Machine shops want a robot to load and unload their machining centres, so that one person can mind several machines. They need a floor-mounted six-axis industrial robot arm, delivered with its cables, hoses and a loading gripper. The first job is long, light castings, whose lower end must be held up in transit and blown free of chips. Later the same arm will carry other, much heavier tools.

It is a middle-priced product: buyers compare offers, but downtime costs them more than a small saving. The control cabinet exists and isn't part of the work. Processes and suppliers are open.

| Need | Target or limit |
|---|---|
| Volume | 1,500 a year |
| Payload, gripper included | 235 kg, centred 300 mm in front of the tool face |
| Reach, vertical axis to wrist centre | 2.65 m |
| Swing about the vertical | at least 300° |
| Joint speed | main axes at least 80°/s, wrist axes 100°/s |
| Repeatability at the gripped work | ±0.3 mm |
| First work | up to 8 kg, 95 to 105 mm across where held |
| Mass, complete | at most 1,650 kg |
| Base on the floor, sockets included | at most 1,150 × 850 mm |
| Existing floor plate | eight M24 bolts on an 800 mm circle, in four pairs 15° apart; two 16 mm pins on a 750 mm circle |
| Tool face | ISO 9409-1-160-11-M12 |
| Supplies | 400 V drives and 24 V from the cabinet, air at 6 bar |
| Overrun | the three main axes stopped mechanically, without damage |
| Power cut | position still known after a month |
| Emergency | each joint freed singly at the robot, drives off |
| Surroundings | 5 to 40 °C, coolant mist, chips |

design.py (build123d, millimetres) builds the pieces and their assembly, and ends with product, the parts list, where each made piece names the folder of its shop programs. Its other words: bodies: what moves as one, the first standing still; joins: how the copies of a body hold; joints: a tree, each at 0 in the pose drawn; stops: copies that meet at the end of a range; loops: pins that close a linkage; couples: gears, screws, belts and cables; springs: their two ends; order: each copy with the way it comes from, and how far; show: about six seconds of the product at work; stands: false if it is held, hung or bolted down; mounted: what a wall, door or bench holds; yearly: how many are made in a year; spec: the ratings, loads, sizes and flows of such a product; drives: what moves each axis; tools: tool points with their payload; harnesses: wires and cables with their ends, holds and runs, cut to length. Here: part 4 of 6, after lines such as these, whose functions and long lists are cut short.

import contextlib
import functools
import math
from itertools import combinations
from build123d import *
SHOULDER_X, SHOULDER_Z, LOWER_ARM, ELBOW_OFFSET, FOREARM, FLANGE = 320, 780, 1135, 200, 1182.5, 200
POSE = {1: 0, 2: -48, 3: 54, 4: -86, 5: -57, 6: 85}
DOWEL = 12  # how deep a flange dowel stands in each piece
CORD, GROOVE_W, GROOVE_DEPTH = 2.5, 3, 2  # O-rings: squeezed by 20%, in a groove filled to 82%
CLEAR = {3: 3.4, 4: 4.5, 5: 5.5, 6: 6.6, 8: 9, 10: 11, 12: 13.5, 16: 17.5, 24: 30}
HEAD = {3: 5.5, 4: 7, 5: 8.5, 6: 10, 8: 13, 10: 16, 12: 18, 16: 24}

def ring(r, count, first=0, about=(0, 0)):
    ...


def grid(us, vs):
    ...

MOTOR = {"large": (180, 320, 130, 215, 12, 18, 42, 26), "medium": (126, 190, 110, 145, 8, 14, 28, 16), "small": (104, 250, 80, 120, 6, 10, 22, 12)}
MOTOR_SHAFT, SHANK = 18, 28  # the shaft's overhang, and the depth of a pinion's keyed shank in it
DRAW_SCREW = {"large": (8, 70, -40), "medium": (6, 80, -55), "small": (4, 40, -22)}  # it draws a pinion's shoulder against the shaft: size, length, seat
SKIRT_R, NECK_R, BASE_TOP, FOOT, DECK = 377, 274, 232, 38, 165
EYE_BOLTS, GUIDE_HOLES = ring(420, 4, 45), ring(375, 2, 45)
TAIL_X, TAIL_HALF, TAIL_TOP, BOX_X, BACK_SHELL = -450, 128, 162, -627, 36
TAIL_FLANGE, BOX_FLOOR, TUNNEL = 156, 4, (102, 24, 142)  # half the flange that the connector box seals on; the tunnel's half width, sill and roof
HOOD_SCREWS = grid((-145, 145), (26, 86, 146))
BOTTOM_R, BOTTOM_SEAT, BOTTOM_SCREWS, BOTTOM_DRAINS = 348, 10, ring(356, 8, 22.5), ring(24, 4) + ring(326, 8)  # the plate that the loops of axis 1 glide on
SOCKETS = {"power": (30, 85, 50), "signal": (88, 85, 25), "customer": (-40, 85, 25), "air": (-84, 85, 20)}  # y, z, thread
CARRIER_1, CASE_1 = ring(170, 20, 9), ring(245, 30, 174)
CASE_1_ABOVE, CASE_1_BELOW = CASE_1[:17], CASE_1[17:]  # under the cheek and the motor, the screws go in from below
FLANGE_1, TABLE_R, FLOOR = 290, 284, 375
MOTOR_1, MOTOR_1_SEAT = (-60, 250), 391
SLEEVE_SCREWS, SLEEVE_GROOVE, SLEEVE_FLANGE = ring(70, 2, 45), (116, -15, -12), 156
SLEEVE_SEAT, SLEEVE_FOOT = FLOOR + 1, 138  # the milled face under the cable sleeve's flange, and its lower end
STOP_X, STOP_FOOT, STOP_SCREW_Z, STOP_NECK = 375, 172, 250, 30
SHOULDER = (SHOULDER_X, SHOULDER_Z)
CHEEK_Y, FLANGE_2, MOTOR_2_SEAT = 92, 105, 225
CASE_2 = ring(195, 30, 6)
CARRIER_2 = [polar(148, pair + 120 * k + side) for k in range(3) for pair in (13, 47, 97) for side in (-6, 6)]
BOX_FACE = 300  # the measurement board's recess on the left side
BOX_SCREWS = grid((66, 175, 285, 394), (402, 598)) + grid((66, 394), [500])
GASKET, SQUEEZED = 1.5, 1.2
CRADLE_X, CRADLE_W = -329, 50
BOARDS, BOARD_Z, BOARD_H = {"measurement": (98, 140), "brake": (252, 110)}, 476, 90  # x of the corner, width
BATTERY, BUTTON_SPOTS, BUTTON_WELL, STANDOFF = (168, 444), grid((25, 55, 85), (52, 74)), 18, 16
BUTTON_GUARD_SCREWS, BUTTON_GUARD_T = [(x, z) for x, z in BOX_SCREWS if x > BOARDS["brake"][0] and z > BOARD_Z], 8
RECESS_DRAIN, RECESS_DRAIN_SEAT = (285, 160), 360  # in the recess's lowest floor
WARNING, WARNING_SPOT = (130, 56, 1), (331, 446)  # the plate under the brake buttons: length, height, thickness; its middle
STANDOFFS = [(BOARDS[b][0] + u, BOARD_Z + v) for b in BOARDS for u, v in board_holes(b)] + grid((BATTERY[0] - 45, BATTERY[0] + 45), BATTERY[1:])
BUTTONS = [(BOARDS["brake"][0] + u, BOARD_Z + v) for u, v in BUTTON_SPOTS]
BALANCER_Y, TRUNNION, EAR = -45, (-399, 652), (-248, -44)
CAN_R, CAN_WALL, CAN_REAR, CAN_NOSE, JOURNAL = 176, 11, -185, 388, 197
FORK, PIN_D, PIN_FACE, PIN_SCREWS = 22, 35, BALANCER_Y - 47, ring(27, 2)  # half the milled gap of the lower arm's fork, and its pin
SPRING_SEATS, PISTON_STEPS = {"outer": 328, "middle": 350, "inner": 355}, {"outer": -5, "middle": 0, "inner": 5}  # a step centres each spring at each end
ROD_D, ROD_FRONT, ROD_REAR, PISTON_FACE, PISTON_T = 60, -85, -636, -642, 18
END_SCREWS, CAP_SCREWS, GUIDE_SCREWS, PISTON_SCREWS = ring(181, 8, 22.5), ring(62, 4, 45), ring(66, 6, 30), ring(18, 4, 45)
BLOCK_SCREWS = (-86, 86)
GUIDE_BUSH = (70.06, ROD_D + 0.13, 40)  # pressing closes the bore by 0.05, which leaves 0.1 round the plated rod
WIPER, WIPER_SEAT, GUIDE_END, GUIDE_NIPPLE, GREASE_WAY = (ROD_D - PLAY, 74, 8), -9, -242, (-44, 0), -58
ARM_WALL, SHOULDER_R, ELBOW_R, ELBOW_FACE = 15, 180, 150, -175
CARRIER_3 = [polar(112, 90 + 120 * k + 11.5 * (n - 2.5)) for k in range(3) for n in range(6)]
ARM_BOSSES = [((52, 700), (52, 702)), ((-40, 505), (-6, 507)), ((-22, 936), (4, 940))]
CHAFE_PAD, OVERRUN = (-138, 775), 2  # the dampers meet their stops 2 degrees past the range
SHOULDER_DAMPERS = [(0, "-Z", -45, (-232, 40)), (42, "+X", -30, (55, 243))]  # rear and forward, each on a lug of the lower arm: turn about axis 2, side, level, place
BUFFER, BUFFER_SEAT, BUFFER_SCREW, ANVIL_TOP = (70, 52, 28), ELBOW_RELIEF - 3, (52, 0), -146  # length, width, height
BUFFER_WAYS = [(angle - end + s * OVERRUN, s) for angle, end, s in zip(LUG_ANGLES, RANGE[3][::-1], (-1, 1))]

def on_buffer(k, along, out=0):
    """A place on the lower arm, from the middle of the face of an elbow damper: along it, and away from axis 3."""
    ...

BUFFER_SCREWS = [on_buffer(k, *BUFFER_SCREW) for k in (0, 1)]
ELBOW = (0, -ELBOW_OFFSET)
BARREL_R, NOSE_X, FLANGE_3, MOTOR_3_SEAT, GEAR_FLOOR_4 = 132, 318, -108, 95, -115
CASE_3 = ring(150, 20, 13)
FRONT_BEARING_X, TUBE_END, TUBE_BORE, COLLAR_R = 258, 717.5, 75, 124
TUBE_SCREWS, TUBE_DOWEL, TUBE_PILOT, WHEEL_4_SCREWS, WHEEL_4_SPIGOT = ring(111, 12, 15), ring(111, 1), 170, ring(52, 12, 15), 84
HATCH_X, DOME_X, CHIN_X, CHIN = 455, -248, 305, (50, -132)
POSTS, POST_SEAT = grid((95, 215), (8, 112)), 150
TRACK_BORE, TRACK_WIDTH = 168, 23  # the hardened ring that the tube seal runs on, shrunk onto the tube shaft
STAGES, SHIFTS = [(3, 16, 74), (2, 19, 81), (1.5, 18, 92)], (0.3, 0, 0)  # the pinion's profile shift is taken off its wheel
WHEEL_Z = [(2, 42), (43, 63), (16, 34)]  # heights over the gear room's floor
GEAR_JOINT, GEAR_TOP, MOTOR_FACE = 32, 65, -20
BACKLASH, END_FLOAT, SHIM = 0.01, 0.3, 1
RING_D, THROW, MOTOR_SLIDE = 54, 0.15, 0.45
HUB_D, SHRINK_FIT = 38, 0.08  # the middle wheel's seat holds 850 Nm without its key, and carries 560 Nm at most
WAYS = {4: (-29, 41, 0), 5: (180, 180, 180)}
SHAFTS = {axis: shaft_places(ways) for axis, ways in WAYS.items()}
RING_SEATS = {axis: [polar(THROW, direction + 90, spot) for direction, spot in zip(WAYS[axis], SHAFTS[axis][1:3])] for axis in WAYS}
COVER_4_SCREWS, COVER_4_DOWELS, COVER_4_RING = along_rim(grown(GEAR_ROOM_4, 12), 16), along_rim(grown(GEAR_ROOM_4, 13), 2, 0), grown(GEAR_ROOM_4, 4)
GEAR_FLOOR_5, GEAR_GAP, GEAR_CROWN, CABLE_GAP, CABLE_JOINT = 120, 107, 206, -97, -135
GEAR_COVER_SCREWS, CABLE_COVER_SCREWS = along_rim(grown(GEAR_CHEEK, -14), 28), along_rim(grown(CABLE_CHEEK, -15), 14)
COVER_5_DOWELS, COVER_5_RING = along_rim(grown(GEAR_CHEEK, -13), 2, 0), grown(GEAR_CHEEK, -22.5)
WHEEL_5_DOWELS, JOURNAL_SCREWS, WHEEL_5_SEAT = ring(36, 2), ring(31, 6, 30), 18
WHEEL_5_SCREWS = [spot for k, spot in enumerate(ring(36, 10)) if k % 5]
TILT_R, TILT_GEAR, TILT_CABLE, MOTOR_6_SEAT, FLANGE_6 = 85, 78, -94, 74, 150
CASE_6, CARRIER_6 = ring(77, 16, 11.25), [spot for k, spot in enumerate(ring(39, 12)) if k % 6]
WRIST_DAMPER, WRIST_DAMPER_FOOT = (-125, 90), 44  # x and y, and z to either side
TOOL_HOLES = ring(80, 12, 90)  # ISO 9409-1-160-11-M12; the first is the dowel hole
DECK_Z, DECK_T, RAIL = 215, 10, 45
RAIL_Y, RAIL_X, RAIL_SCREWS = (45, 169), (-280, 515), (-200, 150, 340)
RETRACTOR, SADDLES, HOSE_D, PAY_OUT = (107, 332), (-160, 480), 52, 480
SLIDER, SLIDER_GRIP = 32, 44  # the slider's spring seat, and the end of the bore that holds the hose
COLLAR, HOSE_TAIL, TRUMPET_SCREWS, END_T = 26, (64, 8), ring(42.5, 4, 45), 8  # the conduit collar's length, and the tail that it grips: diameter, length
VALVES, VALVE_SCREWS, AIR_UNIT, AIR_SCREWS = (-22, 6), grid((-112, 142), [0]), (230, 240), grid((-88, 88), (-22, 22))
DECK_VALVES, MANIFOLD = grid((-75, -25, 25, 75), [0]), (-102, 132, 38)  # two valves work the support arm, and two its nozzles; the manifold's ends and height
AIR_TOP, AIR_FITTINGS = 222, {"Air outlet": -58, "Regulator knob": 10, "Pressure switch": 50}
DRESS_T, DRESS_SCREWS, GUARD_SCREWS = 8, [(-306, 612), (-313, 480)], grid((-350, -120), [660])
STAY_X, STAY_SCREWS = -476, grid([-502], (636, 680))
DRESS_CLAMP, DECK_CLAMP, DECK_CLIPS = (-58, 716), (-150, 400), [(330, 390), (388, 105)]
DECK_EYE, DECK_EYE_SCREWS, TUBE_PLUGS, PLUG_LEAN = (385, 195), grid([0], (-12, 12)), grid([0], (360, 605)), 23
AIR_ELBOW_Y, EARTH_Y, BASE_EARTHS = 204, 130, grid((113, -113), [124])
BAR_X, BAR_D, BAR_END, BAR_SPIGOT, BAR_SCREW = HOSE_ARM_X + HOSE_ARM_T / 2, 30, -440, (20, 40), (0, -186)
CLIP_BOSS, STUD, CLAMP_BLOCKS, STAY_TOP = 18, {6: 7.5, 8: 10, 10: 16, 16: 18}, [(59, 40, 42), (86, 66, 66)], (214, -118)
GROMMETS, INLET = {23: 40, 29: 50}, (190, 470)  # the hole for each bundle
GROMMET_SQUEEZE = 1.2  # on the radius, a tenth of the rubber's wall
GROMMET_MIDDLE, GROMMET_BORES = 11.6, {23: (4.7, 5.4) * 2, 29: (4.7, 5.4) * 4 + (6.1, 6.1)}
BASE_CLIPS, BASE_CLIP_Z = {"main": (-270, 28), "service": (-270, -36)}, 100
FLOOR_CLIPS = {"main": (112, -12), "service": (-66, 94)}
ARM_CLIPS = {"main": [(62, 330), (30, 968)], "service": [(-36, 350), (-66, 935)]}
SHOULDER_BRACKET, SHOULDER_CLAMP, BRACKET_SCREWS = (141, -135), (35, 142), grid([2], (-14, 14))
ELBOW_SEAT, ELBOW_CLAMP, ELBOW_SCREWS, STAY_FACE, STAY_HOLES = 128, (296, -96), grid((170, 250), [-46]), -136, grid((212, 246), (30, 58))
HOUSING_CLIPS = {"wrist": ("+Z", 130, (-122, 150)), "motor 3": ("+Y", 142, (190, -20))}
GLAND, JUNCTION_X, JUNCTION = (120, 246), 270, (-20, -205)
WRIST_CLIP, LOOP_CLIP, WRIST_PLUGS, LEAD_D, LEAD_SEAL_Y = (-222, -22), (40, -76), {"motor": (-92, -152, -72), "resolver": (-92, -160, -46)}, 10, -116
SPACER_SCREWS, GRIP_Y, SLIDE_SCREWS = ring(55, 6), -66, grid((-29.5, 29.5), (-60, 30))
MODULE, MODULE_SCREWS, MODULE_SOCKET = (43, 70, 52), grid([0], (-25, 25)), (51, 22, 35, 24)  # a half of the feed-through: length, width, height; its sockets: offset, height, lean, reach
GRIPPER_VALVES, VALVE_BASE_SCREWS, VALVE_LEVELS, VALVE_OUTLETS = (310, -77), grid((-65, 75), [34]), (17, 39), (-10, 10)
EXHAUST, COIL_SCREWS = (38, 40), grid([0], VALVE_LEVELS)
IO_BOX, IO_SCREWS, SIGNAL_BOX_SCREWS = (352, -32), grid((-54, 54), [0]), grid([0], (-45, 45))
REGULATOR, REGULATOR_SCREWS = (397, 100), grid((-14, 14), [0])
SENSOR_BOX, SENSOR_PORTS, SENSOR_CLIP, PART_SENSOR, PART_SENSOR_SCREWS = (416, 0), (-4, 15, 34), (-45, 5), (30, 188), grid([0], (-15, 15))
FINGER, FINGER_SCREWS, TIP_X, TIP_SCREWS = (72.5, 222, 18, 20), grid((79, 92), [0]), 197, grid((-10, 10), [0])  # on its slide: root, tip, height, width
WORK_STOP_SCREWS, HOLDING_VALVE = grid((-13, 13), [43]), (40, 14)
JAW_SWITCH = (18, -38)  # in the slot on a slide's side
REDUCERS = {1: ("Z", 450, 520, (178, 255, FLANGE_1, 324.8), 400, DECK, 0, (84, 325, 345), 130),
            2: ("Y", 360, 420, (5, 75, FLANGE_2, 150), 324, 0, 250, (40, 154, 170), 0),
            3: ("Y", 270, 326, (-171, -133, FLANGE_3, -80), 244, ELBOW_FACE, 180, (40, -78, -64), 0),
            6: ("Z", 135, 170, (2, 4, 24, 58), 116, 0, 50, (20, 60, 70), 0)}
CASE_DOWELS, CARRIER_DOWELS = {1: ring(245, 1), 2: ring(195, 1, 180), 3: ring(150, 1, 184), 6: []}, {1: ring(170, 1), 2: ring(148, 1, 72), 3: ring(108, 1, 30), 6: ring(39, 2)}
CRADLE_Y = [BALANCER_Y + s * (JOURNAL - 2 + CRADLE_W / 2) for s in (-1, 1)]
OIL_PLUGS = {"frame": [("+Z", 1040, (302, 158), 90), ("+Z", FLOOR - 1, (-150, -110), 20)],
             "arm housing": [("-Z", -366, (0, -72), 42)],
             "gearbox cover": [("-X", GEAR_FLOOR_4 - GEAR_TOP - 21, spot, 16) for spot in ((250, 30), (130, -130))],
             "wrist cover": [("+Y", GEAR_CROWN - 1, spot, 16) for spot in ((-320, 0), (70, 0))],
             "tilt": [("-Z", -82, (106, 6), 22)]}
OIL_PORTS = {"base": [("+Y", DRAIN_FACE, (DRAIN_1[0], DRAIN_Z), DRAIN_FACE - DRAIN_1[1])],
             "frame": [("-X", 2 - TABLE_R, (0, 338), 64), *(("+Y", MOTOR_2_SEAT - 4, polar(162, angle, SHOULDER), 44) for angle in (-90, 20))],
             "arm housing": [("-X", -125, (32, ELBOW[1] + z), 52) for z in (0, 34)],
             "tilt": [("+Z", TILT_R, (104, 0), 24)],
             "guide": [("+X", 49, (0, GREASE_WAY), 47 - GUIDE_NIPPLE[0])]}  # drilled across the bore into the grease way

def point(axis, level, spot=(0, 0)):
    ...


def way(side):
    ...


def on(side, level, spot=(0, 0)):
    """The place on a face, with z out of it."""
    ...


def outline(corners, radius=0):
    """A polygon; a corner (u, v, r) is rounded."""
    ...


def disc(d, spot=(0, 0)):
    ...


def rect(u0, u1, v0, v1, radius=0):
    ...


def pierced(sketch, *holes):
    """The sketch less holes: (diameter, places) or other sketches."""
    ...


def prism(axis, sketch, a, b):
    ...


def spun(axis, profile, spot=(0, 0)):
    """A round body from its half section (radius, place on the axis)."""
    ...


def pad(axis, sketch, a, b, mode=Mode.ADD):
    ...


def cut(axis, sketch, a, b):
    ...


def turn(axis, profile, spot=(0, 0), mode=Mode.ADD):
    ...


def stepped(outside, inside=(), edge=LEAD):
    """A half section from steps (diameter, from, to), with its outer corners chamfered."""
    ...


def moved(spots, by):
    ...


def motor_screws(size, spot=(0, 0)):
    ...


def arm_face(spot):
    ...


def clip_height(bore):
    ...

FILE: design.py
def cable_clip(bore, stud=0):
    """A hinged, lined clip on a hexagon with a stud or an M8 nut; the bore lies along x."""
    centre = (0, clip_height(bore))
    with BuildPart() as part:
        pad("Z", outline(ring(9.8 if stud == 10 else 7.5, 6)), 0, CLIP_BOSS)
        pad("X", disc(bore + 7, centre), -10, 10)
        pad("X", rect(0, bore / 2 + 11, centre[1] - 3, centre[1] + 3), -7, 7)
        cut("X", disc(bore, centre), -10, 10)
        pad("Z", disc(stud or 8), *((-STUD[stud], 0) if stud else (0, 14, Mode.SUBTRACT)))
    return part.part


def split_grommet(size):
    hole, bores = GROMMETS[size], GROMMET_BORES[size]
    with BuildPart() as part:
        turn("Z", [(0, -16), (hole / 2 - 0.5, -16), (hole / 2 + GROMMET_SQUEEZE, -12), (hole / 2 + GROMMET_SQUEEZE, 0), (hole / 2 + 5, 0), (hole / 2 + 5, 5), (0, 5)])
        for d, spot in [(GROMMET_MIDDLE, spot) for spot in ring(7, 2)] + list(zip(bores, ring(hole / 2 - 6, len(bores), 180 / len(bores)))):
            cut("Z", disc(d, spot), -16, 5)
    return part.part


def lead_seal():
    with BuildPart() as part:
        turn("Z", stepped([(46, -8, 8)], [(LEAD_D, -8, 8)], 1.5))
    return part.part


def tube_plug():
    with BuildPart() as part:
        turn("Z", [(0, -2.5), (5.05, -2.5), (5.05, 0), (10, 0), (9, 9, 3), (0, 9)])
    return part.part


def thread_plug():
    with BuildPart() as part:
        turn("Z", [(0, -8), (5, -8), (5, 0), (9, 0), (9, 3, 2), (0, 3)])
        cut("Z", outline(ring(2.3, 6)), 0.5, 3)
    return part.part


def air_elbow():
    with BuildPart() as part:
        pad("Z", rect(-14, 14, -14, 14, 3), 0, 32)
        pad("Z", disc(8), -END_T, 0)
        pad("Y", outline(ring(13, 6, 0, (0, 18))), -28, 28)
    return part.part


def junction_box():
    with BuildPart() as part:
        pad("Z", pierced(rect(-62, 62, -22, 22, 3), (CLEAR[6], IO_SCREWS)), 0, 8)
        pad("Z", rect(-44, 44, -40, 36, 7), 0, 70)
        pad("Z", rect(-46, 46, -42, 38, 8), 70, 80)
    return part.part


def push_button():
    with BuildPart() as part:
        pad("Z", rect(-7, 7, -7, 7), 0, 6)
        turn("Z", [(0, 6), (6, 6), (6, 11, 1.5), (0, 11)])
    return part.part


def warning_plate():
    length, height, t = WARNING
    with BuildPart() as part:
        pad("Z", rect(-length / 2, length / 2, -height / 2, height / 2, 4), 0, t)
    return part.part


def battery():
    with BuildPart() as part:
        pad("Z", pierced(rect(-52, 52, -16, 16, 5), (CLEAR[4], grid((-45, 45), [0]))), 0, 1.6)
        pad("X", outline([(-16, 1.6), (16, 1.6), (16, 22, 8), (-16, 22, 8)]), -36, 36)
    return part.part


def deck_manifold():
    a, b, height = MANIFOLD
    with BuildPart() as part:
        pad("Z", pierced(rect(a - 19, b + 19, -15, 15, 3), (CLEAR[6], VALVE_SCREWS)), 0, 8)
        pad("Z", rect(a, b, -15, 15, 2), 8, height)
        cut("Y", rect(b - 26, b - 4, -4, 14, 3), -15, 15)  # the plug's end block is hollow below
        for x, _ in DECK_VALVES:
            cut("Y", rect(x + 24, x + 26, 8, height), -15, -13)  # the joints between its slices
            turn("Y", [(0, -14), (9, -14), (9, -19), (7, -19), (7, -28, 2), (0, -28)], (x, 21))  # exhaust silencers
    return part.part


def deck_valve():
    """Body, coil and armature nut; the outlet's elbow is on the side toward -y."""
    with BuildPart() as part:
        pad("Z", rect(-21, 21, -15, 15, 2), 0, 20)
        for spot in grid((-17, 17), (-11, 11)):
            pad("Z", disc(HEAD[3], spot), 20, 23)
        turn("Z", stepped([(18, 20, 25), (29, 25, 60)], edge=2))
        pad("Z", rect(0, 20, -11, 11, 2), 26, 60)
        pad("Y", rect(-6, 6, 4, 16, 2), -29, -15)
    return part.part


def valve_cap():
    """The clear cap over a coil's contacts and lamp."""
    with BuildPart() as part:
        pad("Y", outline([(-16, 0), (20, 0), (20, 22, 3), (-4, 22, 6), (-16, 12, 3)]), -14, 14)
        pad("Z", disc(7, (9, 0)), 22, 24)
    return part.part


def valve_block():
    """Two valves beside their manifold, each with a throttle in both outlets."""
    with BuildPart() as part:
        pad("Z", pierced(rect(-74, 84, -20, 46, 3), (CLEAR[6], VALVE_BASE_SCREWS)), 0, 6)
        pad("Z", rect(-55, 62, 20, 60, 3), 6, 48)
        pad("Z", outline(ring(11, 6, 0, EXHAUST)), 48, 60)
        cut("Z", disc(12, EXHAUST), 46, 60)
        for level in VALVE_LEVELS:
            pad("X", rect(-20, 20, level - 11, level + 11, 2), -18, 14)
            cut("X", disc(4, (0, level)), -18, -5)
            for y in VALVE_OUTLETS:
                turn("X", stepped([(11, 13, 44), (15, 44, 76), (11, 76, 90)]), (y, level))
                for x in (16, 30, 56, 80):
                    pad("X", outline(ring(9.5, 6, 30, (y, level))), x, x + 8)
    return part.part


def valve_solenoids():
    """The coils, with their lamps and hand buttons."""
    with BuildPart() as part:
        pad("X", rect(-18, 18, *VALVE_LEVELS), -62, -18)
        for level in VALVE_LEVELS:
            pad("X", rect(-20, 20, level - 10.5, level + 10.5, 2), -64, -18)
            pad("X", rect(-17, 17, level - 8, level + 8, 3), -78, -64)
            cut("Y", rect(-58, -36, level - 5, level + 5, 1), -20, -19)
            for z in (-4, 4):
                pad("Y", disc(5, (-26, level + z)), -21.5, -20)
            cut("X", disc(CLEAR[4], (0, level)), -78, -18)
    return part.part


def silencer():
    with BuildPart() as part:
        turn("Z", [(0, -11), (6, -11), (6, 0), (28, 0, 8), (28, 32, 14), (0, 32)])
    return part.part


def grip_regulator():
    """It stands on its back, with the gauge over its body."""
    with BuildPart() as part:
        pad("Z", rect(-25, 25, -28, 60, 6), 0, 52)
        turn("Z", [(0, 6), (29, 6, 3), (29, 66, 3), (24, 66), (24, 63), (0, 63)], (3, 66))
        for spot in REGULATOR_SCREWS:
            cut("Z", disc(6, spot), 0, 14)
    return part.part


def holding_valve():
    with BuildPart() as part:
        turn("Z", [(0, -8), (5, -8), (5, 0), (13, 0), (13, 14), (21, 14, 2), (21, 44), (24, 44, 1), (24, 62, 2), (19, 62), (19, 60), (0, 60)])
        pad("Z", outline(ring(7, 6)), 60, 64)
    return part.part


def feed_through():
    length, width, height = MODULE
    with BuildPart() as part:
        pad("X", outline([(-width / 2, 0), (width / 2, 0), (width / 2, height, 3), (-width / 2, height, 3)]), -length / 2, length / 2)
        for spot in MODULE_SCREWS:
            cut("Z", disc(CLEAR[5], spot), 0, height)
            cut("Z", disc(10, spot), 40, height)
    return part.part


def module_cover():
    """The lid over a module's wiring."""
    with BuildPart() as part:
        pad("X", rect(-MODULE_SOCKET[0] - 17, MODULE_SOCKET[0] + 17, 2, MODULE[2], 4), -MODULE[0] / 2 - 4, -MODULE[0] / 2)
    return part.part


def feed_through_socket():
    """It leans toward the tool, which keeps its plug clear of the folded wrist."""
    offset, height, lean, reach = MODULE_SOCKET
    half = offset - MODULE[1] / 2
    with BuildPart() as part:
        pad("Y", outline([(-17, 2), (17, 2), (17, height + 4, 4), (0, height + 16, 4), (-17, height + 16, 12)]), -half, half)
        add(Pos(0, 0, height) * Rot(0, lean, 0) * spun("Z", stepped([(24, 0, reach - 6), (20, reach - 6, reach)])))
    return part.part


def air_unit():
    """Branch block, regulator and filter on their bracket, and the inlet."""
    with BuildPart() as part:
        pad("Z", pierced(rect(-100, 100, -36, 36, 4), (CLEAR[6], AIR_SCREWS)), 0, 8)
        pad("Z", rect(-74, 74, 30, 36), 8, 170)
        pad("X", rect(-24, 32, 164, AIR_TOP - 10, 4), -72, 72)
        for a, b in ((-78, -22), (-18, 34), (38, 76)):
            pad("X", outline([(-32, 154), (34, 154), (34, AIR_TOP - 8), (24, AIR_TOP), (-24, AIR_TOP), (-32, AIR_TOP - 8)], 3), a, b)
        turn("Z", [(0, 36), (6, 36), (6, 52), (22, 52, 14), (24, 138), (27, 138), (27, 154), (0, 154)], (8, 0))
        pad("Z", outline(ring(20, 6, 0, (AIR_FITTINGS["Regulator knob"], 0))), AIR_TOP, AIR_TOP + 14)
        pad("X", disc(30, (0, 200)), 74, 140)
        for x in (76, 118):
            pad("X", outline(ring(19, 6, 0, (0, 200))), x, x + 6 + 10 * (x > 100))
    return part.part


def air_outlet():
    """A coupling with a swivel elbow toward -x."""
    with BuildPart() as part:
        pad("Z", outline(ring(20, 6)), 0, 14)
        turn("Z", [(0, 14), (17, 14), (17, 50, 2), (13, 52), (13, 56), (16, 56), (16, 86, 12), (0, 86)])
        pad("X", disc(24, (0, 70)), -24, 0)
    return part.part


def regulator_knob():
    with BuildPart() as part:
        turn("Z", [(0, 14), (22, 14), (21, 48, 3), (8, 48), (8, 53, 2), (0, 53)])
        with Locations(*ring(23, 12)):
            add(prism("Z", disc(6), 22, 50), mode=Mode.SUBTRACT)
    return part.part


def pressure_switch():
    with BuildPart() as part:
        pad("Z", outline(ring(14, 6, 30)), 0, 12)
        turn("Z", stepped([(24, 12, 54), (16, 54, 66)], edge=2))
    return part.part


def vent_valve():
    """A sliding sleeve valve, which lets the air out for work on the tool."""
    with BuildPart() as part:
        turn("Z", stepped([(22, 0, 10), (36, 10, 18), (32, 18, 40), (36, 40, 48), (20, 48, 56)], edge=1.5))
    return part.part


def io_box():
    with BuildPart() as part:
        pad("Z", rect(-27, 27, -76, 76, 6), 0, 40)
        pad("Y", outline([(-28, 40), (28, 40), (28, 50, 5), (-28, 50, 5)]), -77, 77)
        for spot in SIGNAL_BOX_SCREWS:
            cut("Z", disc(6, spot), 0, 14)
    return part.part


def sensor_box():
    with BuildPart() as part:
        pad("Z", pierced(rect(-62, 62, -15, 15, 3), (CLEAR[6], IO_SCREWS)), 0, 8)
        pad("X", outline([(-15, 8), (15, 8), (15, 36, 3), (-15, 36, 3)]), -46, 46)
    return part.part


def part_sensor_head():
    """It looks along -z, through the plate that it is screwed to."""
    with BuildPart() as part:
        pad("Z", rect(-20, 20, -20, 20, 3), 0, 52)
        cut("Z", disc(14), 0, 2)
        for spot in PART_SENSOR_SCREWS:
            cut("Z", disc(4, spot), 0, 12)
    return part.part


def part_sensor():
    with BuildPart() as part:
        pad("X", outline([(-21, 52), (21, 52), (21, 88, 6), (-21, 88, 6)]), -21, 21)
    return part.part


def jaw_switch():
    with BuildPart() as part:
        pad("Z", rect(-5, 5, -15, 15, 2), 0, 7)
        pad("Z", rect(-2, 2, -15, 15), -4, 0)
    return part.part


def slide_body():
    """A guided air slide; x is the way it stands out, z its stroke."""
    with BuildPart() as part:
        pad("X", pierced(rect(-36, 36, -78, 56, 4), (CLEAR[6], SLIDE_SCREWS)), 0, 8)
        pad("Z", rect(8, 72, -23, 23, 6), -78, 56)
        pad("Z", rect(72, 98, -23, 23), 34, 52)
        cut("Z", rect(46, 64, -14, 14), -72, 10)
        cut("Z", rect(64, 72, -8, 8), -72, 10)
        cut("Z", rect(JAW_SWITCH[0] - 2, JAW_SWITCH[0] + 2, 19, 23), -78, 56)
        cut("Y", disc(10, HOLDING_VALVE), -23, -14.5)
        with Locations(*FINGER_SCREWS):
            add(prism("Z", disc(6), 38, 52), mode=Mode.SUBTRACT)
        for spot in WORK_STOP_SCREWS:
            cut("X", disc(5, spot), 88, 98)
    return part.part


def slide_jaw():
    with BuildPart() as part:
        pad("Z", rect(46.04, 63.96, -13.96, 13.96), -52, -2)
        pad("Z", rect(63, 73, -7.96, 7.96), -52, -2)
        pad("Z", rect(72.5, 97.5, -23, 23), -52, -34)
        with Locations(*FINGER_SCREWS):
            add(prism("Z", disc(6), -52, -38), mode=Mode.SUBTRACT)
    return part.part


FRAME = Rot(0, 0, POSE[1])
ARM = FRAME * Pos(SHOULDER_X, 0, SHOULDER_Z) * Rot(0, POSE[2], 0)
HOUSING = ARM * Pos(0, 0, LOWER_ARM) * Rot(0, POSE[3], 0) * Pos(0, 0, ELBOW_OFFSET)
TUBE = HOUSING * Rot(POSE[4], 0, 0)
WRIST = TUBE * Pos(FOREARM, 0, 0)
TILT = WRIST * Rot(0, POSE[5], 0)
TOOL = TILT * Pos(FLANGE, 0, 0) * Rot(POSE[6], 0, 0)
FLOOR_FRAME = Pos(0, 0, 0)


def at(link, *p):
    return [round(v, 3) for v in (link * Pos(*p)).position]


def toward(link, *v):
    v = way(v[0]) if isinstance(v[0], str) else Vector(*v).normalized()
    return [round(c, 6) for c in (link * Pos(v)).position - link.position]


PULL = Vector(at(FRAME.inverse() * ARM, point("Y", BALANCER_Y, EAR))) - point("Y", BALANCER_Y, TRUNNION)
CAN = FRAME * Pos(point("Y", BALANCER_Y, TRUNNION)) * Rot(0, math.degrees(math.atan2(PULL.X, PULL.Z)), 0)
ROD = CAN * Pos(0, 0, PULL.length)
PISTON_AT = PISTON_FACE + PULL.length
TRAINS = {4: HOUSING * on("-X", GEAR_FLOOR_4), 5: WRIST * on("+Y", GEAR_FLOOR_5)}

# ================================================================ every copy, in the order of assembly
# Threads without a lock nut get locking compound, the reducers' faces flange sealant, and the gear rooms their oil; none of these is drawn
PLACES, BODIES, JOINS, STEPS, ROTORS, HOLDS = {}, {"base": []}, [], [[]], {}, {}


def copy_of(piece, body, place):
    PLACES.setdefault(piece, []).append(place)
    BODIES.setdefault(body, []).append(f"{piece}-{len(PLACES[piece])}")
    return BODIES[body][-1]


def step(names, place, side, travel):
    STEPS[-1].append({"put": names, "from": toward(place, side), "travel": travel} if STEPS[-1] else {"put": names})


def by_way_of(link, *moves):
    """The last step takes several straight moves, given from its place outward."""
    STEPS[-1][-1] = {"put": STEPS[-1][-1]["put"], "path": [[math.hypot(*m) * v for v in toward(link, *m)] for m in moves]}


def fit(piece, body, place, side="+Z", travel=80, **joins):
    """One copy, brought to its place from that side of it; joins are given as press="Frame-1"."""
    name = copy_of(piece, body, place)
    step([name], place, side, travel)
    JOINS.extend([name, other, how] for how, other in joins.items())
    return name


def fit_all(piece, body, link, side, level, spots, travel=40, **joins):
    names = [copy_of(piece, body, link * on(side, level, spot)) for spot in spots]
    step(names, link, side, travel)
    JOINS.extend([name, other, how] for name in names for how, other in joins.items())
    return names


def screws(size, length, body, link, side, level, spots, travel=0):
    return fit_all(f"Screw M{size}x{length}", body, link, side, level, spots, travel or length + 2)


def clip(name, bore, stud, body, link, side, level, spot, along):
    """A clip on a face, turned into the way of its cable."""
    place = link * Plane(point(side, level, spot), along, way(side)).location
    copy = fit(f"Clip {bore} M{stud}" if stud else f"Clip {bore}", body, place, "+Z", 16)
    HOLDS[name] = {"by": copy, "at": at(place, 0, 0, clip_height(bore)), "along": toward(place, "+X")}
    return place


def clamps(bores, screw, body, link, side, level, spot, along, sheet=0):
    """Block clamps, stacked under two screws; behind a thin sheet these have nuts."""
    place = foot = link * Plane(point(side, level, spot), along, way(side)).location
    for name, bore in bores.items():
        _, pitch, height = CLAMP_BLOCKS[bore > 32]
        HOLDS[name] = {"by": fit(f"Clamp {bore}", body, place, "+Z", 60), "at": at(place, 0, 0, height / 2), "along": toward(place, "+X")}
        place *= Pos(0, 0, height)
    screws(6, screw, body, place, "+Z", 0, ring(pitch / 2, 2, 90))
    if sheet:
        fit_all("Lock nut", body, foot, "-Z", -sheet, ring(pitch / 2, 2, 90), 14)


def plugs(casting, body, link):
    for side, level, spot, _ in OIL_PORTS.get(casting, []):
        fit_all("Taper plug", body, link, side, level, [spot], 20)
    for side, level, spot, _ in OIL_PLUGS.get(casting, []):
        fit_all("Breather" if spot == OIL_PLUGS["frame"][0][2] else "Oil plug", body, link, side, level, [spot], 20)


def bearing(name, place, side, outer, inner):
    """outer, inner: the body and the copy that each ring is seated in."""
    rings = [copy_of(f"{name} bearing {which} ring", body, place) for which, (body, _) in (("outer", outer), ("inner", inner))]
    step(rings, place, side, 120)
    JOINS.extend([r, seated, "press"] for r, (_, seated) in zip(rings, (outer, inner)) if seated)


@contextlib.contextmanager
def aside(name, place, side, travel):
    STEPS.append([])
    yield
    steps = STEPS.pop()
    first = not STEPS[-1]
    STEPS[-1] += [{"group": name, "steps": steps}, {"put": ["@" + name]} if first else {"put": ["@" + name], "from": toward(place, side), "travel": travel}]


def dowels(piece, body, link, side, level, spots, into, depth=DOWEL):
    names = [copy_of(piece, body, link * on(side, level, spot) * Pos(0, 0, -depth)) for spot in spots]
    step(names, link, side, 30)
    JOINS.extend([name, into, "press"] for name in names)


def diamonds(piece, body, link, side, level, spots, pilot, into):
    """Pins that only clock: each is free toward the pilot, which locates."""
    places = [link * Plane(point(side, level, spot), point(side, 0, pilot) - point(side, 0, spot), way(side)).location for spot in spots]
    names = [copy_of(piece, body, place * Pos(0, 0, -DOWEL)) for place in places]
    step(names, link, side, 30)
    JOINS.extend([name, into, "press"] for name in names)


def unit(body, place, parts, side="+Z", travel=80):
    """The parts of one bought unit, each with its place in it; they go in together."""
    step([copy_of(piece, body, place * where) for piece, where in parts], place, side, travel)


def gear_cover(axis, piece, body, link, side, joint, spots, housing):
    """A cover with its O-ring and the upper bearings' outer rings, located by a dowel and a diamond pin."""
    dowels("Cover dowel", body, link, side, joint, spots[:1], housing)
    diamonds("Cover diamond pin", body, link, side, joint, spots[1:], spots[0], housing)
    inward = {"-X": "+X", "+Y": "-Y"}[side]
    with aside(piece.lower(), link, side, 160):
        pinion_bearings(axis, body, "+Z", GEAR_TOP + END_FLOAT, fit(piece, body, link))
        fit(piece + " O-ring", body, link * on(inward, joint) * Pos(0, 0, CORD / 2 - GROOVE_DEPTH))


def motor(number, size, body, place, spin=0):
    """A motor with its pinion; its rotor is a body of its own."""
    _, length, _, _, screw, flange, _, _ = MOTOR[size]
    rotor, turned, name = f"rotor {number}", place * Rot(0, 0, spin), size.capitalize() + " motor "
    with aside(f"motor {number}", place, "+Z", 260):
        parts = [copy_of(name + which, body, place) for which in ("case", "stator", "brake", "resolver")]
        parts += [copy_of(name + "bearing", body, place * Pos(0, 0, z)) for z in (2, 0.62 * length)] + [copy_of(name + "rotor", rotor, turned)]
        step(parts, place, "+Z", 0)
        if number in REDUCERS:
            gear = fit(f"Reducer {number} input gear", rotor, turned, "-Z", 40)
        else:
            pinion = turned * Rot(180, 0, 0) * Pos(0, 0, -MOTOR_FACE)
            with aside(f"pinion {number}", pinion, "+Z", 40):
                gear = fit("Motor pinion", rotor, pinion)
                fit("Key 5x5x18", rotor, pinion * Pos(5.5, 0, MOTOR_FACE + MOTOR_SHAFT - 23), "+X", 20, press=gear)
        screws(*DRAW_SCREW[size][:2], rotor, turned, "-Z", DRAW_SCREW[size][2], [(0, 0)], 220)
    screws(screw, {12: 35, 8: 25, 6: 20}[screw], body, place, "+Z", flange, motor_screws(size), length + 80)
    ROTORS[number] = dict(on=body, place=place, size=size, case=parts[0], stator=parts[1], rotor=parts[-1], gear=gear)


def reducer(number, case, carrier, side, *more):
    """case, carrier: the body and the place of each."""
    step([copy_of(f"Reducer {number} case", *case), copy_of(f"Reducer {number} carrier", *carrier), *more], case[1], side, 200)


def meshed(axis, wheel_place):
    """Where the three pinions of a spur train stand, each turned into mesh with the wheel before it."""
    x = Vector(toward(TRAINS[axis].inverse() * wheel_place, "+X"))
    angle, places = math.degrees(math.atan2(x.Y, x.X)), []
    for (_, pinion, wheel), direction, (u, v) in zip(STAGES, WAYS[axis], SHAFTS[axis][1:]):
        angle = (180 - direction + 180 / pinion - (direction + angle) * wheel / pinion) % 360
        places.append((TRAINS[axis] * Pos(u, -v, 0) * Rot(0, 0, angle), angle))
    return places


WHEELS = {4: TUBE * on("-X", GEAR_FLOOR_4), 5: TILT * on("+Y", GEAR_FLOOR_5)}
PINIONS = {axis: meshed(axis, WHEELS[axis]) for axis in WHEELS}


def pinion_bearings(axis, body, side, z, casting):
    """The play is measured on master rings, and both rings of a shaft are pressed in at the angle found. They are drawn at the middle of their throw."""
    for direction, (u, v) in zip(WAYS[axis], RING_SEATS[axis]):
        place = TRAINS[axis] * Pos(u, -v, 0) * Rot(0, 0, 90 - direction) * on(side, z)
        eccentric = fit("Eccentric ring", body, place * on("-Z", 14), "+Z", 100, press=casting)
        fit("Pinion bearing outer ring", body, place * Pos(THROW, 0, 0), "-Z", 100, press=eccentric)


def pinion_shafts(axis):
    for stage, kind, wheel, key, keyed in ((2, "Middle", "Input", "Key 8x7x15", (8.5, 0, 17)), (1, "Output", "Middle", "Key 10x8x14", (HUB_D / 2 - 5, 0, WHEEL_Z[1][0] + 5.5))):
        body, place = f"{kind.lower()} pinion {axis}", PINIONS[axis][stage - 1][0]
        with aside(body, place, "+Z", 100):
            shaft = fit(f"{kind} pinion", body, place)
            fit(key, body, place * Pos(keyed), "+X", 30, press=shaft)
            fit(f"{wheel} wheel", body, place * Pos(0, 0, WHEEL_Z[stage][0]), "+Z" if kind == "Output" else "-Z", 60, press=shaft)
            for side, z in (("-Z", 0), ("+Z", GEAR_TOP)):
                fit("Pinion bearing inner ring", body, place * on(side, z), "+Z", 30, press=shaft)


# ---------------------------------------------------------------- base, axis 1 and frame
with aside("pedestal", FLOOR_FRAME, "+Z", 300):
    fit("Base", "base", FLOOR_FRAME)
    step([copy_of("Eye bolt", "base", Pos(*spot, FOOT) * Rot(0, 0, 45 + 90 * k)) for k, spot in enumerate(EYE_BOLTS)], FLOOR_FRAME, "+Z", 260)
    for name, bore in (("main", 32), ("service", 27)):
        clip("base " + name, bore, 8, "base", FLOOR_FRAME, "-Z", BASE_CLIP_Z, BASE_CLIPS[name], (1, 0, 0))
    fit("Sleeve seal", "base", Pos(0, 0, DECK - 14), press="Base-1")
    diamonds("Flange diamond pin", "base", FLOOR_FRAME, "+Z", DECK, CARRIER_DOWELS[1], (0, 0), "Base-1")
    plugs("base", "base", FLOOR_FRAME)
    with aside("turntable", FRAME, "+Z", 300):
        fit("Frame", "frame", FRAME)
        diamonds("Flange diamond pin", "frame", FRAME, "-Z", FLANGE_1, CASE_DOWELS[1], (0, 0), "Frame-1")
        reducer(1, ("frame", FRAME), ("base", FLOOR_FRAME), "-Z", copy_of("Reducer 1 centre gear", "centre gear", FRAME * Pos(0, 0, REDUCERS[1][7][1])))
        screws(12, 110, "frame", FRAME, "+Z", FLOOR - 2, CASE_1_ABOVE)
        screws(12, 50, "frame", FRAME, "-Z", REDUCERS[1][3][1], CASE_1_BELOW)
        fit("Stop pin", "frame", FRAME * Pos(STOP_X, 0, STOP_FOOT), "-Z")
        fit("Set screw M10", "frame", FRAME * on("+X", STOP_X + STOP_NECK / 2 + 20, (0, STOP_SCREW_Z)), "+Z", 24)
    screws(16, 55, "base", FLOOR_FRAME, "-Z", DECK - 30, CARRIER_1)
    with aside("bottom", FLOOR_FRAME, "-Z", 60):
        fit("Bottom plate", "base", Pos(0, 0, BOTTOM_SEAT - 3))
        fit("Glide liner", "base", Pos(0, 0, BOTTOM_SEAT), glue="Bottom plate-1")
    screws(6, 12, "base", FLOOR_FRAME, "-Z", BOTTOM_SEAT - 3, BOTTOM_SCREWS)
with aside("cable sleeve", FRAME, "+Z", 260):
    fit("Cable sleeve", "frame", FRAME * Pos(0, 0, SLEEVE_SEAT))
    fit("Sleeve O-ring", "frame", FRAME * Pos(0, 0, SLEEVE_SEAT + sum(SLEEVE_GROOVE[1:]) / 2), "-Z", 240)
screws(6, 16, "frame", FRAME, "+Z", SLEEVE_SEAT + 5, SLEEVE_SCREWS)
motor(1, "large", "frame", FRAME * on("+Z", MOTOR_1_SEAT, MOTOR_1))
plugs("frame", "frame", FRAME)
fit("Drain plug", "frame", FRAME * on("-Z", RECESS_DRAIN_SEAT, RECESS_DRAIN), "+Z", 60)
clip("floor main", 32, 8, "frame", FRAME, "+Z", FLOOR, FLOOR_CLIPS["main"], (1, 0, 0))
clip("floor service", 27, 8, "frame", FRAME, "+Z", FLOOR, FLOOR_CLIPS["service"], (-0.8, 0.6, 0))
fit("Split grommet 23", "frame", FRAME * on("+Z", 610, GLAND), "+Z", 24, press="Frame-1")
fit("Split grommet 29", "frame", FRAME * on("-Y", CHEEK_Y, INLET), "+Z", 24, press="Frame-1")

# ---------------------------------------------------------------- axis 2 and the lower arm
BRACKET = FRAME * on("+Z", FLOOR, SHOULDER_BRACKET) * Rot(0, 0, 180)
fit("Shoulder bracket", "frame", BRACKET)
screws(6, 16, "frame", BRACKET, "+Z", 4, BRACKET_SCREWS)
diamonds("Flange diamond pin", "frame", FRAME, "-Y", FLANGE_2, moved(CASE_DOWELS[2], SHOULDER), SHOULDER, "Frame-1")
reducer(2, ("frame", FRAME * Pos(point("Y", 0, SHOULDER))), ("lower arm", ARM), "-Y")
screws(12, 50, "frame", FRAME, "-Y", REDUCERS[2][3][1], moved(CASE_2, SHOULDER), 440)
with aside("lower arm", ARM, "-Y", 400):
    fit("Lower arm", "lower arm", ARM)
    for lean, side, level, spot in SHOULDER_DAMPERS:
        fit("Shoulder damper", "lower arm", ARM * Rot(0, lean, 0) * on(side, level, spot))
    diamonds("Flange diamond pin", "lower arm", ARM, "+Y", 0, CARRIER_DOWELS[2], (0, 0), "Lower arm-1")
    diamonds("Flange diamond pin", "lower arm", ARM, "+Y", ELBOW_FACE, moved(CARRIER_DOWELS[3], (0, LOWER_ARM)), (0, LOWER_ARM), "Lower arm-1")
    for k, (angle, s) in enumerate(BUFFER_WAYS):
        fit("Elbow damper", "lower arm", ARM * on("+Y", BUFFER_SEAT, on_buffer(k, 0)) * Rot(0, 0, -angle - 90 * s))
    screws(8, 25, "lower arm", ARM, "+Y", BUFFER_SEAT + 12, BUFFER_SCREWS)
    for name, spots in ARM_CLIPS.items():
        for where, spot in zip(("low ", "high "), spots):
            clip(where + name, 27, 0, "lower arm", ARM, "+Y", arm_face(spot) + 22, spot, (0, 0, 1))
            by_way_of(ARM, (0, 16, 0), (-spot[0], 0, (130 if where == "low " else 1070) - spot[1]), (0, -240, 0))
            screws(8, 30, "lower arm", ARM, "-Y", arm_face(spot) + 5, [spot])
screws(16, 50, "lower arm", ARM, "-Y", -25, CARRIER_2)
motor(2, "large", "frame", FRAME * on("+Y", MOTOR_2_SEAT, SHOULDER))
fit("Chafe pad", "lower arm", ARM * on("+X", 186, CHAFE_PAD))
screws(6, 16, "lower arm", ARM, "+X", 194, moved(grid([0], (-25, 25)), CHAFE_PAD))
for a, b in ARM_BOSSES:
    fit_all("Thread plug", "lower arm", ARM, "-Y", arm_face(a) - 9, [a, b] if math.dist(a, b) > 10 else [b], 12)

# ---------------------------------------------------------------- balancer
with aside("balancer", FRAME, "-X", 700):
    fit("Balancer housing", "balancer", CAN)
    with aside("guide", CAN, "+Z", 280):
        fit("Guide sleeve", "balancer", CAN * Pos(0, 0, CAN_NOSE))
        fit("Guide bush", "balancer", CAN * Pos(0, 0, CAN_NOSE + WIPER_SEAT - GUIDE_BUSH[2]), "+Z", press="Guide sleeve-1")
        fit("Guide bush", "balancer", CAN * Pos(0, 0, CAN_NOSE + GUIDE_END), "-Z", press="Guide sleeve-1")
        fit("Rod wiper", "balancer", CAN * Pos(0, 0, CAN_NOSE + WIPER_SEAT), press="Guide sleeve-1")
        plugs("guide", "balancer", CAN * Pos(0, 0, CAN_NOSE))
        fit("Grease nipple", "balancer", CAN * on("+Z", CAN_NOSE + 14, GUIDE_NIPPLE), "+Z", 14)
    screws(10, 30, "balancer", CAN, "+Z", CAN_NOSE + 14, GUIDE_SCREWS)
    for which in SPRING_SEATS:
        fit(which.capitalize() + " spring", "balancer", ROD * Pos(0, 0, PISTON_FACE + PISTON_STEPS[which]), "-Z", 560)
    with aside("rod", ROD, "-Z", 760):  # it goes in on a press, and a distance tool holds the springs until the ear is pinned
        fit("Pull rod", "rod", ROD)
        fit("Piston", "rod", ROD * Pos(0, 0, PISTON_FACE), "-Z")
        screws(12, 40, "rod", ROD, "-Z", PISTON_FACE - PISTON_T, PISTON_SCREWS)
    with aside("ear", ROD, "+Z", 60):
        fit("Link ear", "rod", ROD)
        fit("Grease nipple", "rod", ROD * on("+X", 58), "+Z", 14)
        bearing("Ear", ROD * on("-Y", 16.5), "+Z", ("rod", "Link ear-1"), ("lower arm", None))
        fit("Ear spacer", "lower arm", ROD * on("+Y", 16.5), press="Ear bearing inner ring-1")
        fit("Ear spacer", "lower arm", ROD * on("-Y", -16.5), press="Ear bearing inner ring-1")
    fit("End plate", "balancer", CAN * Pos(0, 0, CAN_REAR - 12), "-Z")
    screws(12, 30, "balancer", CAN, "-Z", CAN_REAR - 12, END_SCREWS)
    fit("End cap", "balancer", CAN * Pos(0, 0, CAN_REAR - 15), "-Z")
    screws(6, 12, "balancer", CAN, "-Z", CAN_REAR - 15, CAP_SCREWS)
    for k, (side, s) in enumerate((("-Y", -1), ("+Y", 1))):
        block = FRAME * on(side, BALANCER_Y + s * (JOURNAL - 2), TRUNNION)
        with aside(f"trunnion {k + 1}", block, "+Z", 80):
            bearing("Trunnion", block * Pos(0, 0, 2), "-Z", ("frame", fit("Trunnion block", "frame", block)), ("balancer", None))
screws(16, 55, "frame", FRAME, "-X", CRADLE_X - 28, grid(CRADLE_Y, [TRUNNION[1] + z for z in BLOCK_SCREWS]))
fit("Ear pin", "lower arm", ARM * on("-Y", PIN_FACE, EAR), "+Z", 110, press="Lower arm-1")
screws(6, 16, "lower arm", ARM, "-Y", PIN_FACE - 5, moved(PIN_SCREWS, EAR))
clamps({"shoulder": 27}, 55, "frame", BRACKET, "-X", 26, SHOULDER_CLAMP, (0, 0, 1), sheet=4)

# ---------------------------------------------------------------- arm housing with axes 3 and 4
with aside("upper arm", HOUSING, "+Y", 300):
    fit("Arm housing", "arm housing", HOUSING)
    bearing("Front tube", HOUSING * on("+X", FRONT_BEARING_X), "+Z", ("arm housing", "Arm housing-1"), ("forearm", "Tube shaft-1"))
    fit("Tube seal", "arm housing", HOUSING * on("-X", NOSE_X - 3), "-Z", press="Arm housing-1")
    with aside("tube shaft", TUBE, "+X", 480):
        fit("Tube shaft", "forearm", TUBE)
        fit("Seal track", "forearm", TUBE * on("+X", NOSE_X + 3 - TRACK_WIDTH), "-Z", 450, press="Tube shaft-1")
    bearing("Rear tube", TRAINS[4] * Pos(0, 0, -32), "+Z", ("arm housing", "Arm housing-1"), ("forearm", "Tube shaft-1"))
    pinion_bearings(4, "arm housing", "-Z", 0, "Arm housing-1")
    fit("Axis 4 shim", "forearm", WHEELS[4])  # chosen to set the taper bearings' preload
    fit("Axis 4 wheel", "forearm", WHEELS[4])
    screws(10, 40, "forearm", WHEELS[4], "+Z", 22, WHEEL_4_SCREWS)
    fit("Cable tube", "forearm", WHEELS[4], press="Axis 4 wheel-1")
    pinion_shafts(4)
    gear_cover(4, "Gearbox cover", "arm housing", HOUSING, "-X", GEAR_FLOOR_4 - GEAR_JOINT, COVER_4_DOWELS, "Arm housing-1")
    screws(8, 30, "arm housing", HOUSING, "-X", GEAR_FLOOR_4 - GEAR_JOINT - 16, COVER_4_SCREWS)
    fit("Cable tube seal", "arm housing", HOUSING * on("+X", DOME_X + 2), "-Z", press="Gearbox cover-1")
    motor(4, "medium", "arm housing", HOUSING * on("+X", GEAR_FLOOR_4 - MOTOR_FACE, SHAFTS[4][3]), -PINIONS[4][2][1])
    diamonds("Flange diamond pin", "arm housing", HOUSING, "-Y", FLANGE_3, moved(CASE_DOWELS[3], ELBOW), ELBOW, "Arm housing-1")
    reducer(3, ("arm housing", HOUSING * Pos(0, 0, -ELBOW_OFFSET)), ("lower arm", ARM * Pos(0, 0, LOWER_ARM)), "-Y")
    screws(12, 45, "arm housing", HOUSING, "-Y", REDUCERS[3][3][1], moved(CASE_3, ELBOW))
    plugs("arm housing", "arm housing", HOUSING)
    plugs("gearbox cover", "arm housing", HOUSING)
    fit_all("Oil plug", "arm housing", HOUSING, "+X", CHIN_X, [CHIN], 14)  # it guards the thread
screws(12, 45, "lower arm", ARM, "-Y", ELBOW_FACE - 22, moved(CARRIER_3, (0, LOWER_ARM)))
motor(3, "large", "arm housing", HOUSING * on("+Y", MOTOR_3_SEAT, ELBOW))
fit("Bracket stay", "arm housing", HOUSING * Plane((0, 0, ELBOW_SEAT), (0, -1, 0), (0, 0, -1)).location, "+X")
screws(6, 12, "arm housing", HOUSING, "-Y", STAY_FACE - 4, STAY_HOLES)
fit("Elbow bracket", "arm housing", HOUSING * Plane((0, 0, ELBOW_SEAT), (0, -1, 0), (0, 0, 1)).location)
screws(6, 12, "arm housing", HOUSING, "+Z", ELBOW_SEAT + 4, ELBOW_SCREWS)
screws(6, 16, "arm housing", HOUSING, "+Z", ELBOW_SEAT + 4, [STAY_TOP])
fit_all("Lock nut", "arm housing", HOUSING, "-Z", ELBOW_SEAT - 4, [STAY_TOP], 14)
clamps({"elbow main": 27, "elbow service": 27}, 100, "arm housing", HOUSING, "+Z", ELBOW_SEAT + 4, ELBOW_CLAMP, (1, 0, 0), sheet=4)
clip("gear case", 18, 8, "arm housing", HOUSING, *HOUSING_CLIPS["wrist"], (-1, 0, 0))
clip("barrel", 15, 8, "arm housing", HOUSING, *HOUSING_CLIPS["motor 3"], (-0.6, 0, -0.8))
JUNCTION_BOX = HOUSING * on("+X", JUNCTION_X, JUNCTION)
fit("Junction box", "arm housing", JUNCTION_BOX)
screws(6, 20, "arm housing", JUNCTION_BOX, "+Z", 8, IO_SCREWS)

# ---------------------------------------------------------------- wrist with axes 5 and 6
with aside("wrist", WRIST, "+X", 100):
    fit("Wrist housing", "forearm", WRIST)
    diamonds("Flange diamond pin", "forearm", WRIST, "-X", TUBE_END - FOREARM, TUBE_DOWEL, (0, 0), "Wrist housing-1")
    for side, s in (("+Z", 1), ("-Z", -1)):
        fit("Wrist damper", "forearm", WRIST * on(side, s * WRIST_DAMPER_FOOT, WRIST_DAMPER))
    fit("Gear cheek seal", "forearm", WRIST * on("+Y", TILT_GEAR + 3), press="Wrist housing-1")
    fit("Cable cheek seal", "forearm", WRIST * on("-Y", CABLE_GAP - 1), press="Wrist housing-1")
    GEAR_CHEEK_SEAT, CABLE_CHEEK_SEAT = TRAINS[5] * Pos(0, 0, -25), WRIST * on("-Y", CABLE_JOINT + 20)
    fit("Gear cheek bearing outer ring", "forearm", GEAR_CHEEK_SEAT, "+Z", 120, press="Wrist housing-1")
    fit("Cable cheek bearing outer ring", "forearm", CABLE_CHEEK_SEAT, "+Z", 120, press="Wrist housing-1")
    pinion_bearings(5, "forearm", "-Z", 0, "Wrist housing-1")
    with aside("axis 6", TILT, "+X", 400):
        fit("Tilt housing", "tilt", TILT)
        reducer(6, ("tilt", TILT * on("-X", FLANGE - 26)), ("tool", TOOL * on("-X", -26)), "-Z")
        screws(6, 35, "tilt", TILT, "+X", FLANGE_6 + 20, CASE_6)
        motor(6, "small", "tilt", TILT * on("-X", MOTOR_6_SEAT) * Rot(0, 0, -90))
        plugs("tilt", "tilt", TILT)
    with aside("wheel 5", WHEELS[5], "+Z", 110):
        dowels("Wheel dowel", "tilt", TILT, "-Y", TILT_GEAR, WHEEL_5_DOWELS, fit("Axis 5 wheel", "tilt", WHEELS[5]), 17)
        fit("Gear cheek bearing inner ring", "tilt", GEAR_CHEEK_SEAT, "-Z", press="Axis 5 wheel-1")
    screws(12, 80, "tilt", WHEELS[5], "+Z", WHEEL_5_SEAT, WHEEL_5_SCREWS)
    fit("Sealing cap", "tilt", WHEELS[5] * Pos(0, 0, WHEEL_Z[0][1] - 1), press="Axis 5 wheel-1")
    with aside("cable journal", CABLE_CHEEK_SEAT, "+Z", 80):
        fit("Cable journal", "tilt", TILT * on("-Y", TILT_CABLE))
        fit("Grease ring", "tilt", TILT * on("-Y", CABLE_JOINT), "-Z")
        fit("Axis 5 shim", "tilt", TILT * on("-Y", CABLE_JOINT), "-Z")  # chosen to set the taper bearings' preload
        fit("Cable cheek bearing inner ring", "tilt", CABLE_CHEEK_SEAT, "-Z", press="Cable journal-1")
    screws(6, 50, "tilt", TILT, "-Y", CABLE_JOINT + 2, JOURNAL_SCREWS)
    pinion_shafts(5)
    gear_cover(5, "Wrist gear cover", "forearm", WRIST, "+Y", GEAR_FLOOR_5 + GEAR_JOINT, COVER_5_DOWELS, "Wrist housing-1")
    screws(8, 30, "forearm", WRIST, "+Y", GEAR_FLOOR_5 + GEAR_JOINT + 16, GEAR_COVER_SCREWS)
    plugs("wrist cover", "forearm", WRIST)
    motor(5, "medium", "forearm", WRIST * on("-Y", GEAR_FLOOR_5 + MOTOR_FACE, SHAFTS[5][3]) * Rot(0, 0, 90), -PINIONS[5][2][1] - 90)
for spot in TUBE_SCREWS:
    screws(12, 40, "forearm", TUBE, "-X", TUBE_END - 20, [spot])
    by_way_of(TUBE, (-44, 0, 0), (0, *spot))
DISC = TOOL * on("+X", 0)
diamonds("Flange diamond pin", "tool", DISC, "+Z", -26, CARRIER_DOWELS[6], (0, 0), "Reducer 6 carrier-1")
fit("Turning disc", "tool", DISC)
screws(10, 25, "tool", DISC, "+Z", -18, CARRIER_6)
LEAD_SEAL = fit("Lead seal", "tilt", TILT * on("-Y", LEAD_SEAL_Y), "+Z", 40, press="Cable journal-1")
clip("loop", LEAD_D, 6, "forearm", WRIST, "-Y", CABLE_JOINT, LOOP_CLIP, (1, 0, 0.3))
clip("wrist", 18, 6, "forearm", WRIST, "-Y", -112, WRIST_CLIP, (1, 0, 0))

# ---------------------------------------------------------------- sockets, boards and the covers over the harness
EARTH_SCREWS = screws(6, 10, "base", FLOOR_FRAME, "-X", TAIL_X - 1, BASE_EARTHS)  # on the milled face, inside the gasket
with aside("connector plate", FLOOR_FRAME, "-X", 200):
    fit("Connector plate", "base", Pos((BOX_X + TAIL_X - SQUEEZED) / 2, 0, BOX_FLOOR))
    fit("Connector hood", "base", Plane((0, 0, TAIL_TOP), (0, 1, 0), (0, 0, -1)).location, "-Z", 180, weld="Connector plate-1")
    for y, z, d in SOCKETS.values():
        fit(f"Socket {d}", "base", on("-X", BOX_X, (y, z)), "+Z", 40)
        fit(f"Socket nut {d}", "base", on("-X", BOX_X, (y, z)), "-Z", 200)
    fit("Connector gasket", "base", on("+X", TAIL_X - SQUEEZED))
screws(6, 16, "base", FLOOR_FRAME, "-X", TAIL_X - SQUEEZED - 3, HOOD_SCREWS)
COVER_Y = BOX_FACE + SQUEEZED + 3
BOARD_Y = COVER_Y - STANDOFF
with aside("boards", FRAME, "+Y", 100):
    fit("Board cover", "frame", FRAME * on("-Y", COVER_Y))
    fit_all("Standoff", "frame", FRAME, "-Y", COVER_Y, STANDOFFS, press="Board cover-1")  # clinched: the sheet flows into their heads' undercuts
    fit("Board gasket", "frame", FRAME * on("-Y", BOX_FACE + SQUEEZED), glue="Board cover-1")
    fit("Measurement board", "frame", FRAME * on("-Y", BOARD_Y, (BOARDS["measurement"][0], BOARD_Z)))
    with aside("brake release", FRAME, "-Y", 60):
        fit("Brake board", "frame", FRAME * on("-Y", BOARD_Y, (BOARDS["brake"][0], BOARD_Z)))
        fit_all("Brake button", "frame", FRAME, "+Y", BOARD_Y, BUTTONS, solder="Brake board-1")
    fit("Battery", "frame", FRAME * on("-Y", BOARD_Y, BATTERY))
    screws(4, 8, "frame", FRAME, "-Y", BOARD_Y - 1.6, STANDOFFS)
screws(6, 16, "frame", FRAME, "+Y", COVER_Y, [spot for spot in BOX_SCREWS if spot not in BUTTON_GUARD_SCREWS])
fit("Button guard", "frame", FRAME * on("-Y", COVER_Y + BUTTON_GUARD_T), "-Z")
screws(6, 25, "frame", FRAME, "+Y", COVER_Y + BUTTON_GUARD_T, BUTTON_GUARD_SCREWS)
fit("Warning plate", "frame", FRAME * on("-Y", COVER_Y + WARNING[2], WARNING_SPOT), "-Z", glue="Board cover-1")
fit("Wrist gasket", "forearm", WRIST * on("-Y", CABLE_JOINT))
fit("Wrist cable cover", "forearm", WRIST * Pos(0, -SQUEEZED, 0), "-Y")
screws(8, 30, "forearm", WRIST, "-Y", CABLE_JOINT - SQUEEZED - 16, CABLE_COVER_SCREWS)
fit("Hatch gasket", "forearm", TUBE * Pos(HATCH_X, 0, 94))
fit("Hatch cover", "forearm", TUBE * Pos(HATCH_X, 0, 94 + SQUEEZED))
screws(5, 16, "forearm", TUBE, "+Z", 100 + SQUEEZED, grid((HATCH_X - 68, HATCH_X + 68), [0]))

# ---------------------------------------------------------------- dress pack
SIDE_Y = CRADLE_Y[0] - CRADLE_W / 2
with aside("dress plate", FRAME, "-Y", 500):
    fit("Dress plate", "frame", FRAME * on("-Y", SIDE_Y))
    fit("Hose stay", "frame", FRAME * Plane((STAY_X, BALANCER_Y, 0), (0, -1, 0), (-1, 0, 0)).location, "-X")
    screws(6, 12, "frame", FRAME, "+Y", SIDE_Y + 4, STAY_SCREWS)
    fit("Hose guard", "frame", FRAME * on("-Y", SIDE_Y - DRESS_T))
    screws(6, 10, "frame", FRAME, "-Y", SIDE_Y - DRESS_T - 3, GUARD_SCREWS)
screws(10, 25, "frame", FRAME, "-Y", SIDE_Y - DRESS_T, DRESS_SCREWS)
clamps({"dress plate": 27}, 50, "frame", FRAME, "-Y", SIDE_Y - DRESS_T, DRESS_CLAMP, (1, 0, 0))

DECK_TOP, BARREL = DECK_Z + DECK_T, HOUSING * on("+X", SADDLES[0], RETRACTOR)
VALVE_BANK, AIR = (HOUSING * on("+Z", DECK_TOP, spot) for spot in (VALVES, AIR_UNIT))
fit_all("Deck post", "arm housing", HOUSING, "+Z", 0, POSTS)
with aside("deck", HOUSING, "+Z", 200):
    fit("Deck plate", "arm housing", HOUSING * Pos(0, 0, DECK_Z))
    fit("Deck eye", "arm housing", HOUSING * on("-Z", DECK_Z, DECK_EYE))
    screws(6, 12, "arm housing", HOUSING, "-Z", DECK_Z - 3, moved(DECK_EYE_SCREWS, DECK_EYE))
    fit_all("Deck rail", "arm housing", HOUSING, "+Z", DECK_TOP + RAIL / 2, grid([0], RAIL_Y))
    screws(8, 55, "arm housing", HOUSING, "+Z", DECK_TOP + RAIL, grid(RAIL_SCREWS, RAIL_Y))
    fit("Rail end", "arm housing", HOUSING * on("+X", RAIL_X[1], (0, DECK_TOP + RAIL / 2)))
    screws(8, 25, "arm housing", HOUSING, "+X", RAIL_X[1] + END_T, grid(RAIL_Y, [DECK_TOP + RAIL / 2]))
    unit("arm housing", AIR, [("Air unit", Pos()), *((piece, Pos(x, 0, AIR_TOP)) for piece, x in AIR_FITTINGS.items()), ("Vent valve", on("+X", 140, (0, 200)))])
    screws(6, 16, "arm housing", HOUSING, "+Z", DECK_TOP + 8, moved(AIR_SCREWS, AIR_UNIT))
screws(12, 90, "arm housing", HOUSING, "+Z", DECK_TOP, POSTS)
unit("arm housing", VALVE_BANK, [("Deck manifold", Pos()), *((piece, Pos(*spot, MANIFOLD[2] + z)) for piece, z in (("Deck valve", 0), ("Valve cap", 60)) for spot in DECK_VALVES)])
screws(6, 16, "arm housing", VALVE_BANK, "+Z", 8, VALVE_SCREWS)
with aside("retractor", HOUSING, "+Z", 150):
    fit("Retractor saddle", "arm housing", BARREL * Pos(0, 0, -10))
    fit("Retractor tube", "arm housing", BARREL * Rot(0, 0, -PLUG_LEAN), press="Retractor saddle-1")
    fit_all("Tube plug", "arm housing", BARREL * Rot(0, 0, -PLUG_LEAN), "-X", -50, TUBE_PLUGS, 12, press="Retractor tube-1")
    with aside("slider", BARREL, "+Z", 660):
        fit("Hose slider", "hose slider", BARREL)
        fit("Conduit collar", "hose slider", BARREL, "-Z", clamp="Hose slider-1")
    fit("Retractor spring", "arm housing", BARREL * Pos(0, 0, SLIDER), "+Z", 610)
    MOUTH = BARREL * Pos(0, 0, SADDLES[1] - SADDLES[0] + 10)
    with aside("mouth", BARREL, "+Z", 80):
        fit("Retractor saddle", "arm housing", MOUTH * Rot(0, 180, 0), press="Retractor tube-1")
        fit("Hose trumpet", "arm housing", MOUTH)
        screws(5, 16, "arm housing", MOUTH, "-Z", -4.5, TRUMPET_SCREWS)
screws(8, 30, "arm housing", HOUSING, "+Z", DECK_TOP + RAIL + 14, grid(SADDLES, RAIL_Y))
clamps({"deck": HOSE_D}, 75, "arm housing", HOUSING, "+Z", DECK_TOP, DECK_CLAMP, (-1, 0, 0))
clip("deck edge", 13, 6, "arm housing", HOUSING, "+Z", DECK_TOP, DECK_CLIPS[0], (-1, 0, 0))
clip("under deck", 7, 6, "arm housing", HOUSING, "-Z", DECK_Z, DECK_CLIPS[1], (0, 1, 0))
RAIL_FACE = HOUSING * on("+X", RAIL_X[1] + END_T, (0, DECK_TOP + RAIL / 2))
fit("Air elbow", "arm housing", RAIL_FACE * Pos(AIR_ELBOW_Y, 0, 0))
EARTH_SCREWS = EARTH_SCREWS + screws(6, 8, "arm housing", RAIL_FACE, "+Z", 1, [(EARTH_Y, 0)])

# ---------------------------------------------------------------- gripper
diamonds("Tool diamond pin", "tool", DISC, "+Z", 0, TOOL_HOLES[:1], (0, 0), "Turning disc-1")
fit("Tool adapter", "tool", DISC)
screws(12, 40, "tool", DISC, "+Z", 23, TOOL_HOLES[1::2])
CLAMP_RING, HOSE_BAR = DISC * Pos(0, 0, BAR_X), TOOL * Pos(BAR_X, 0, 0)
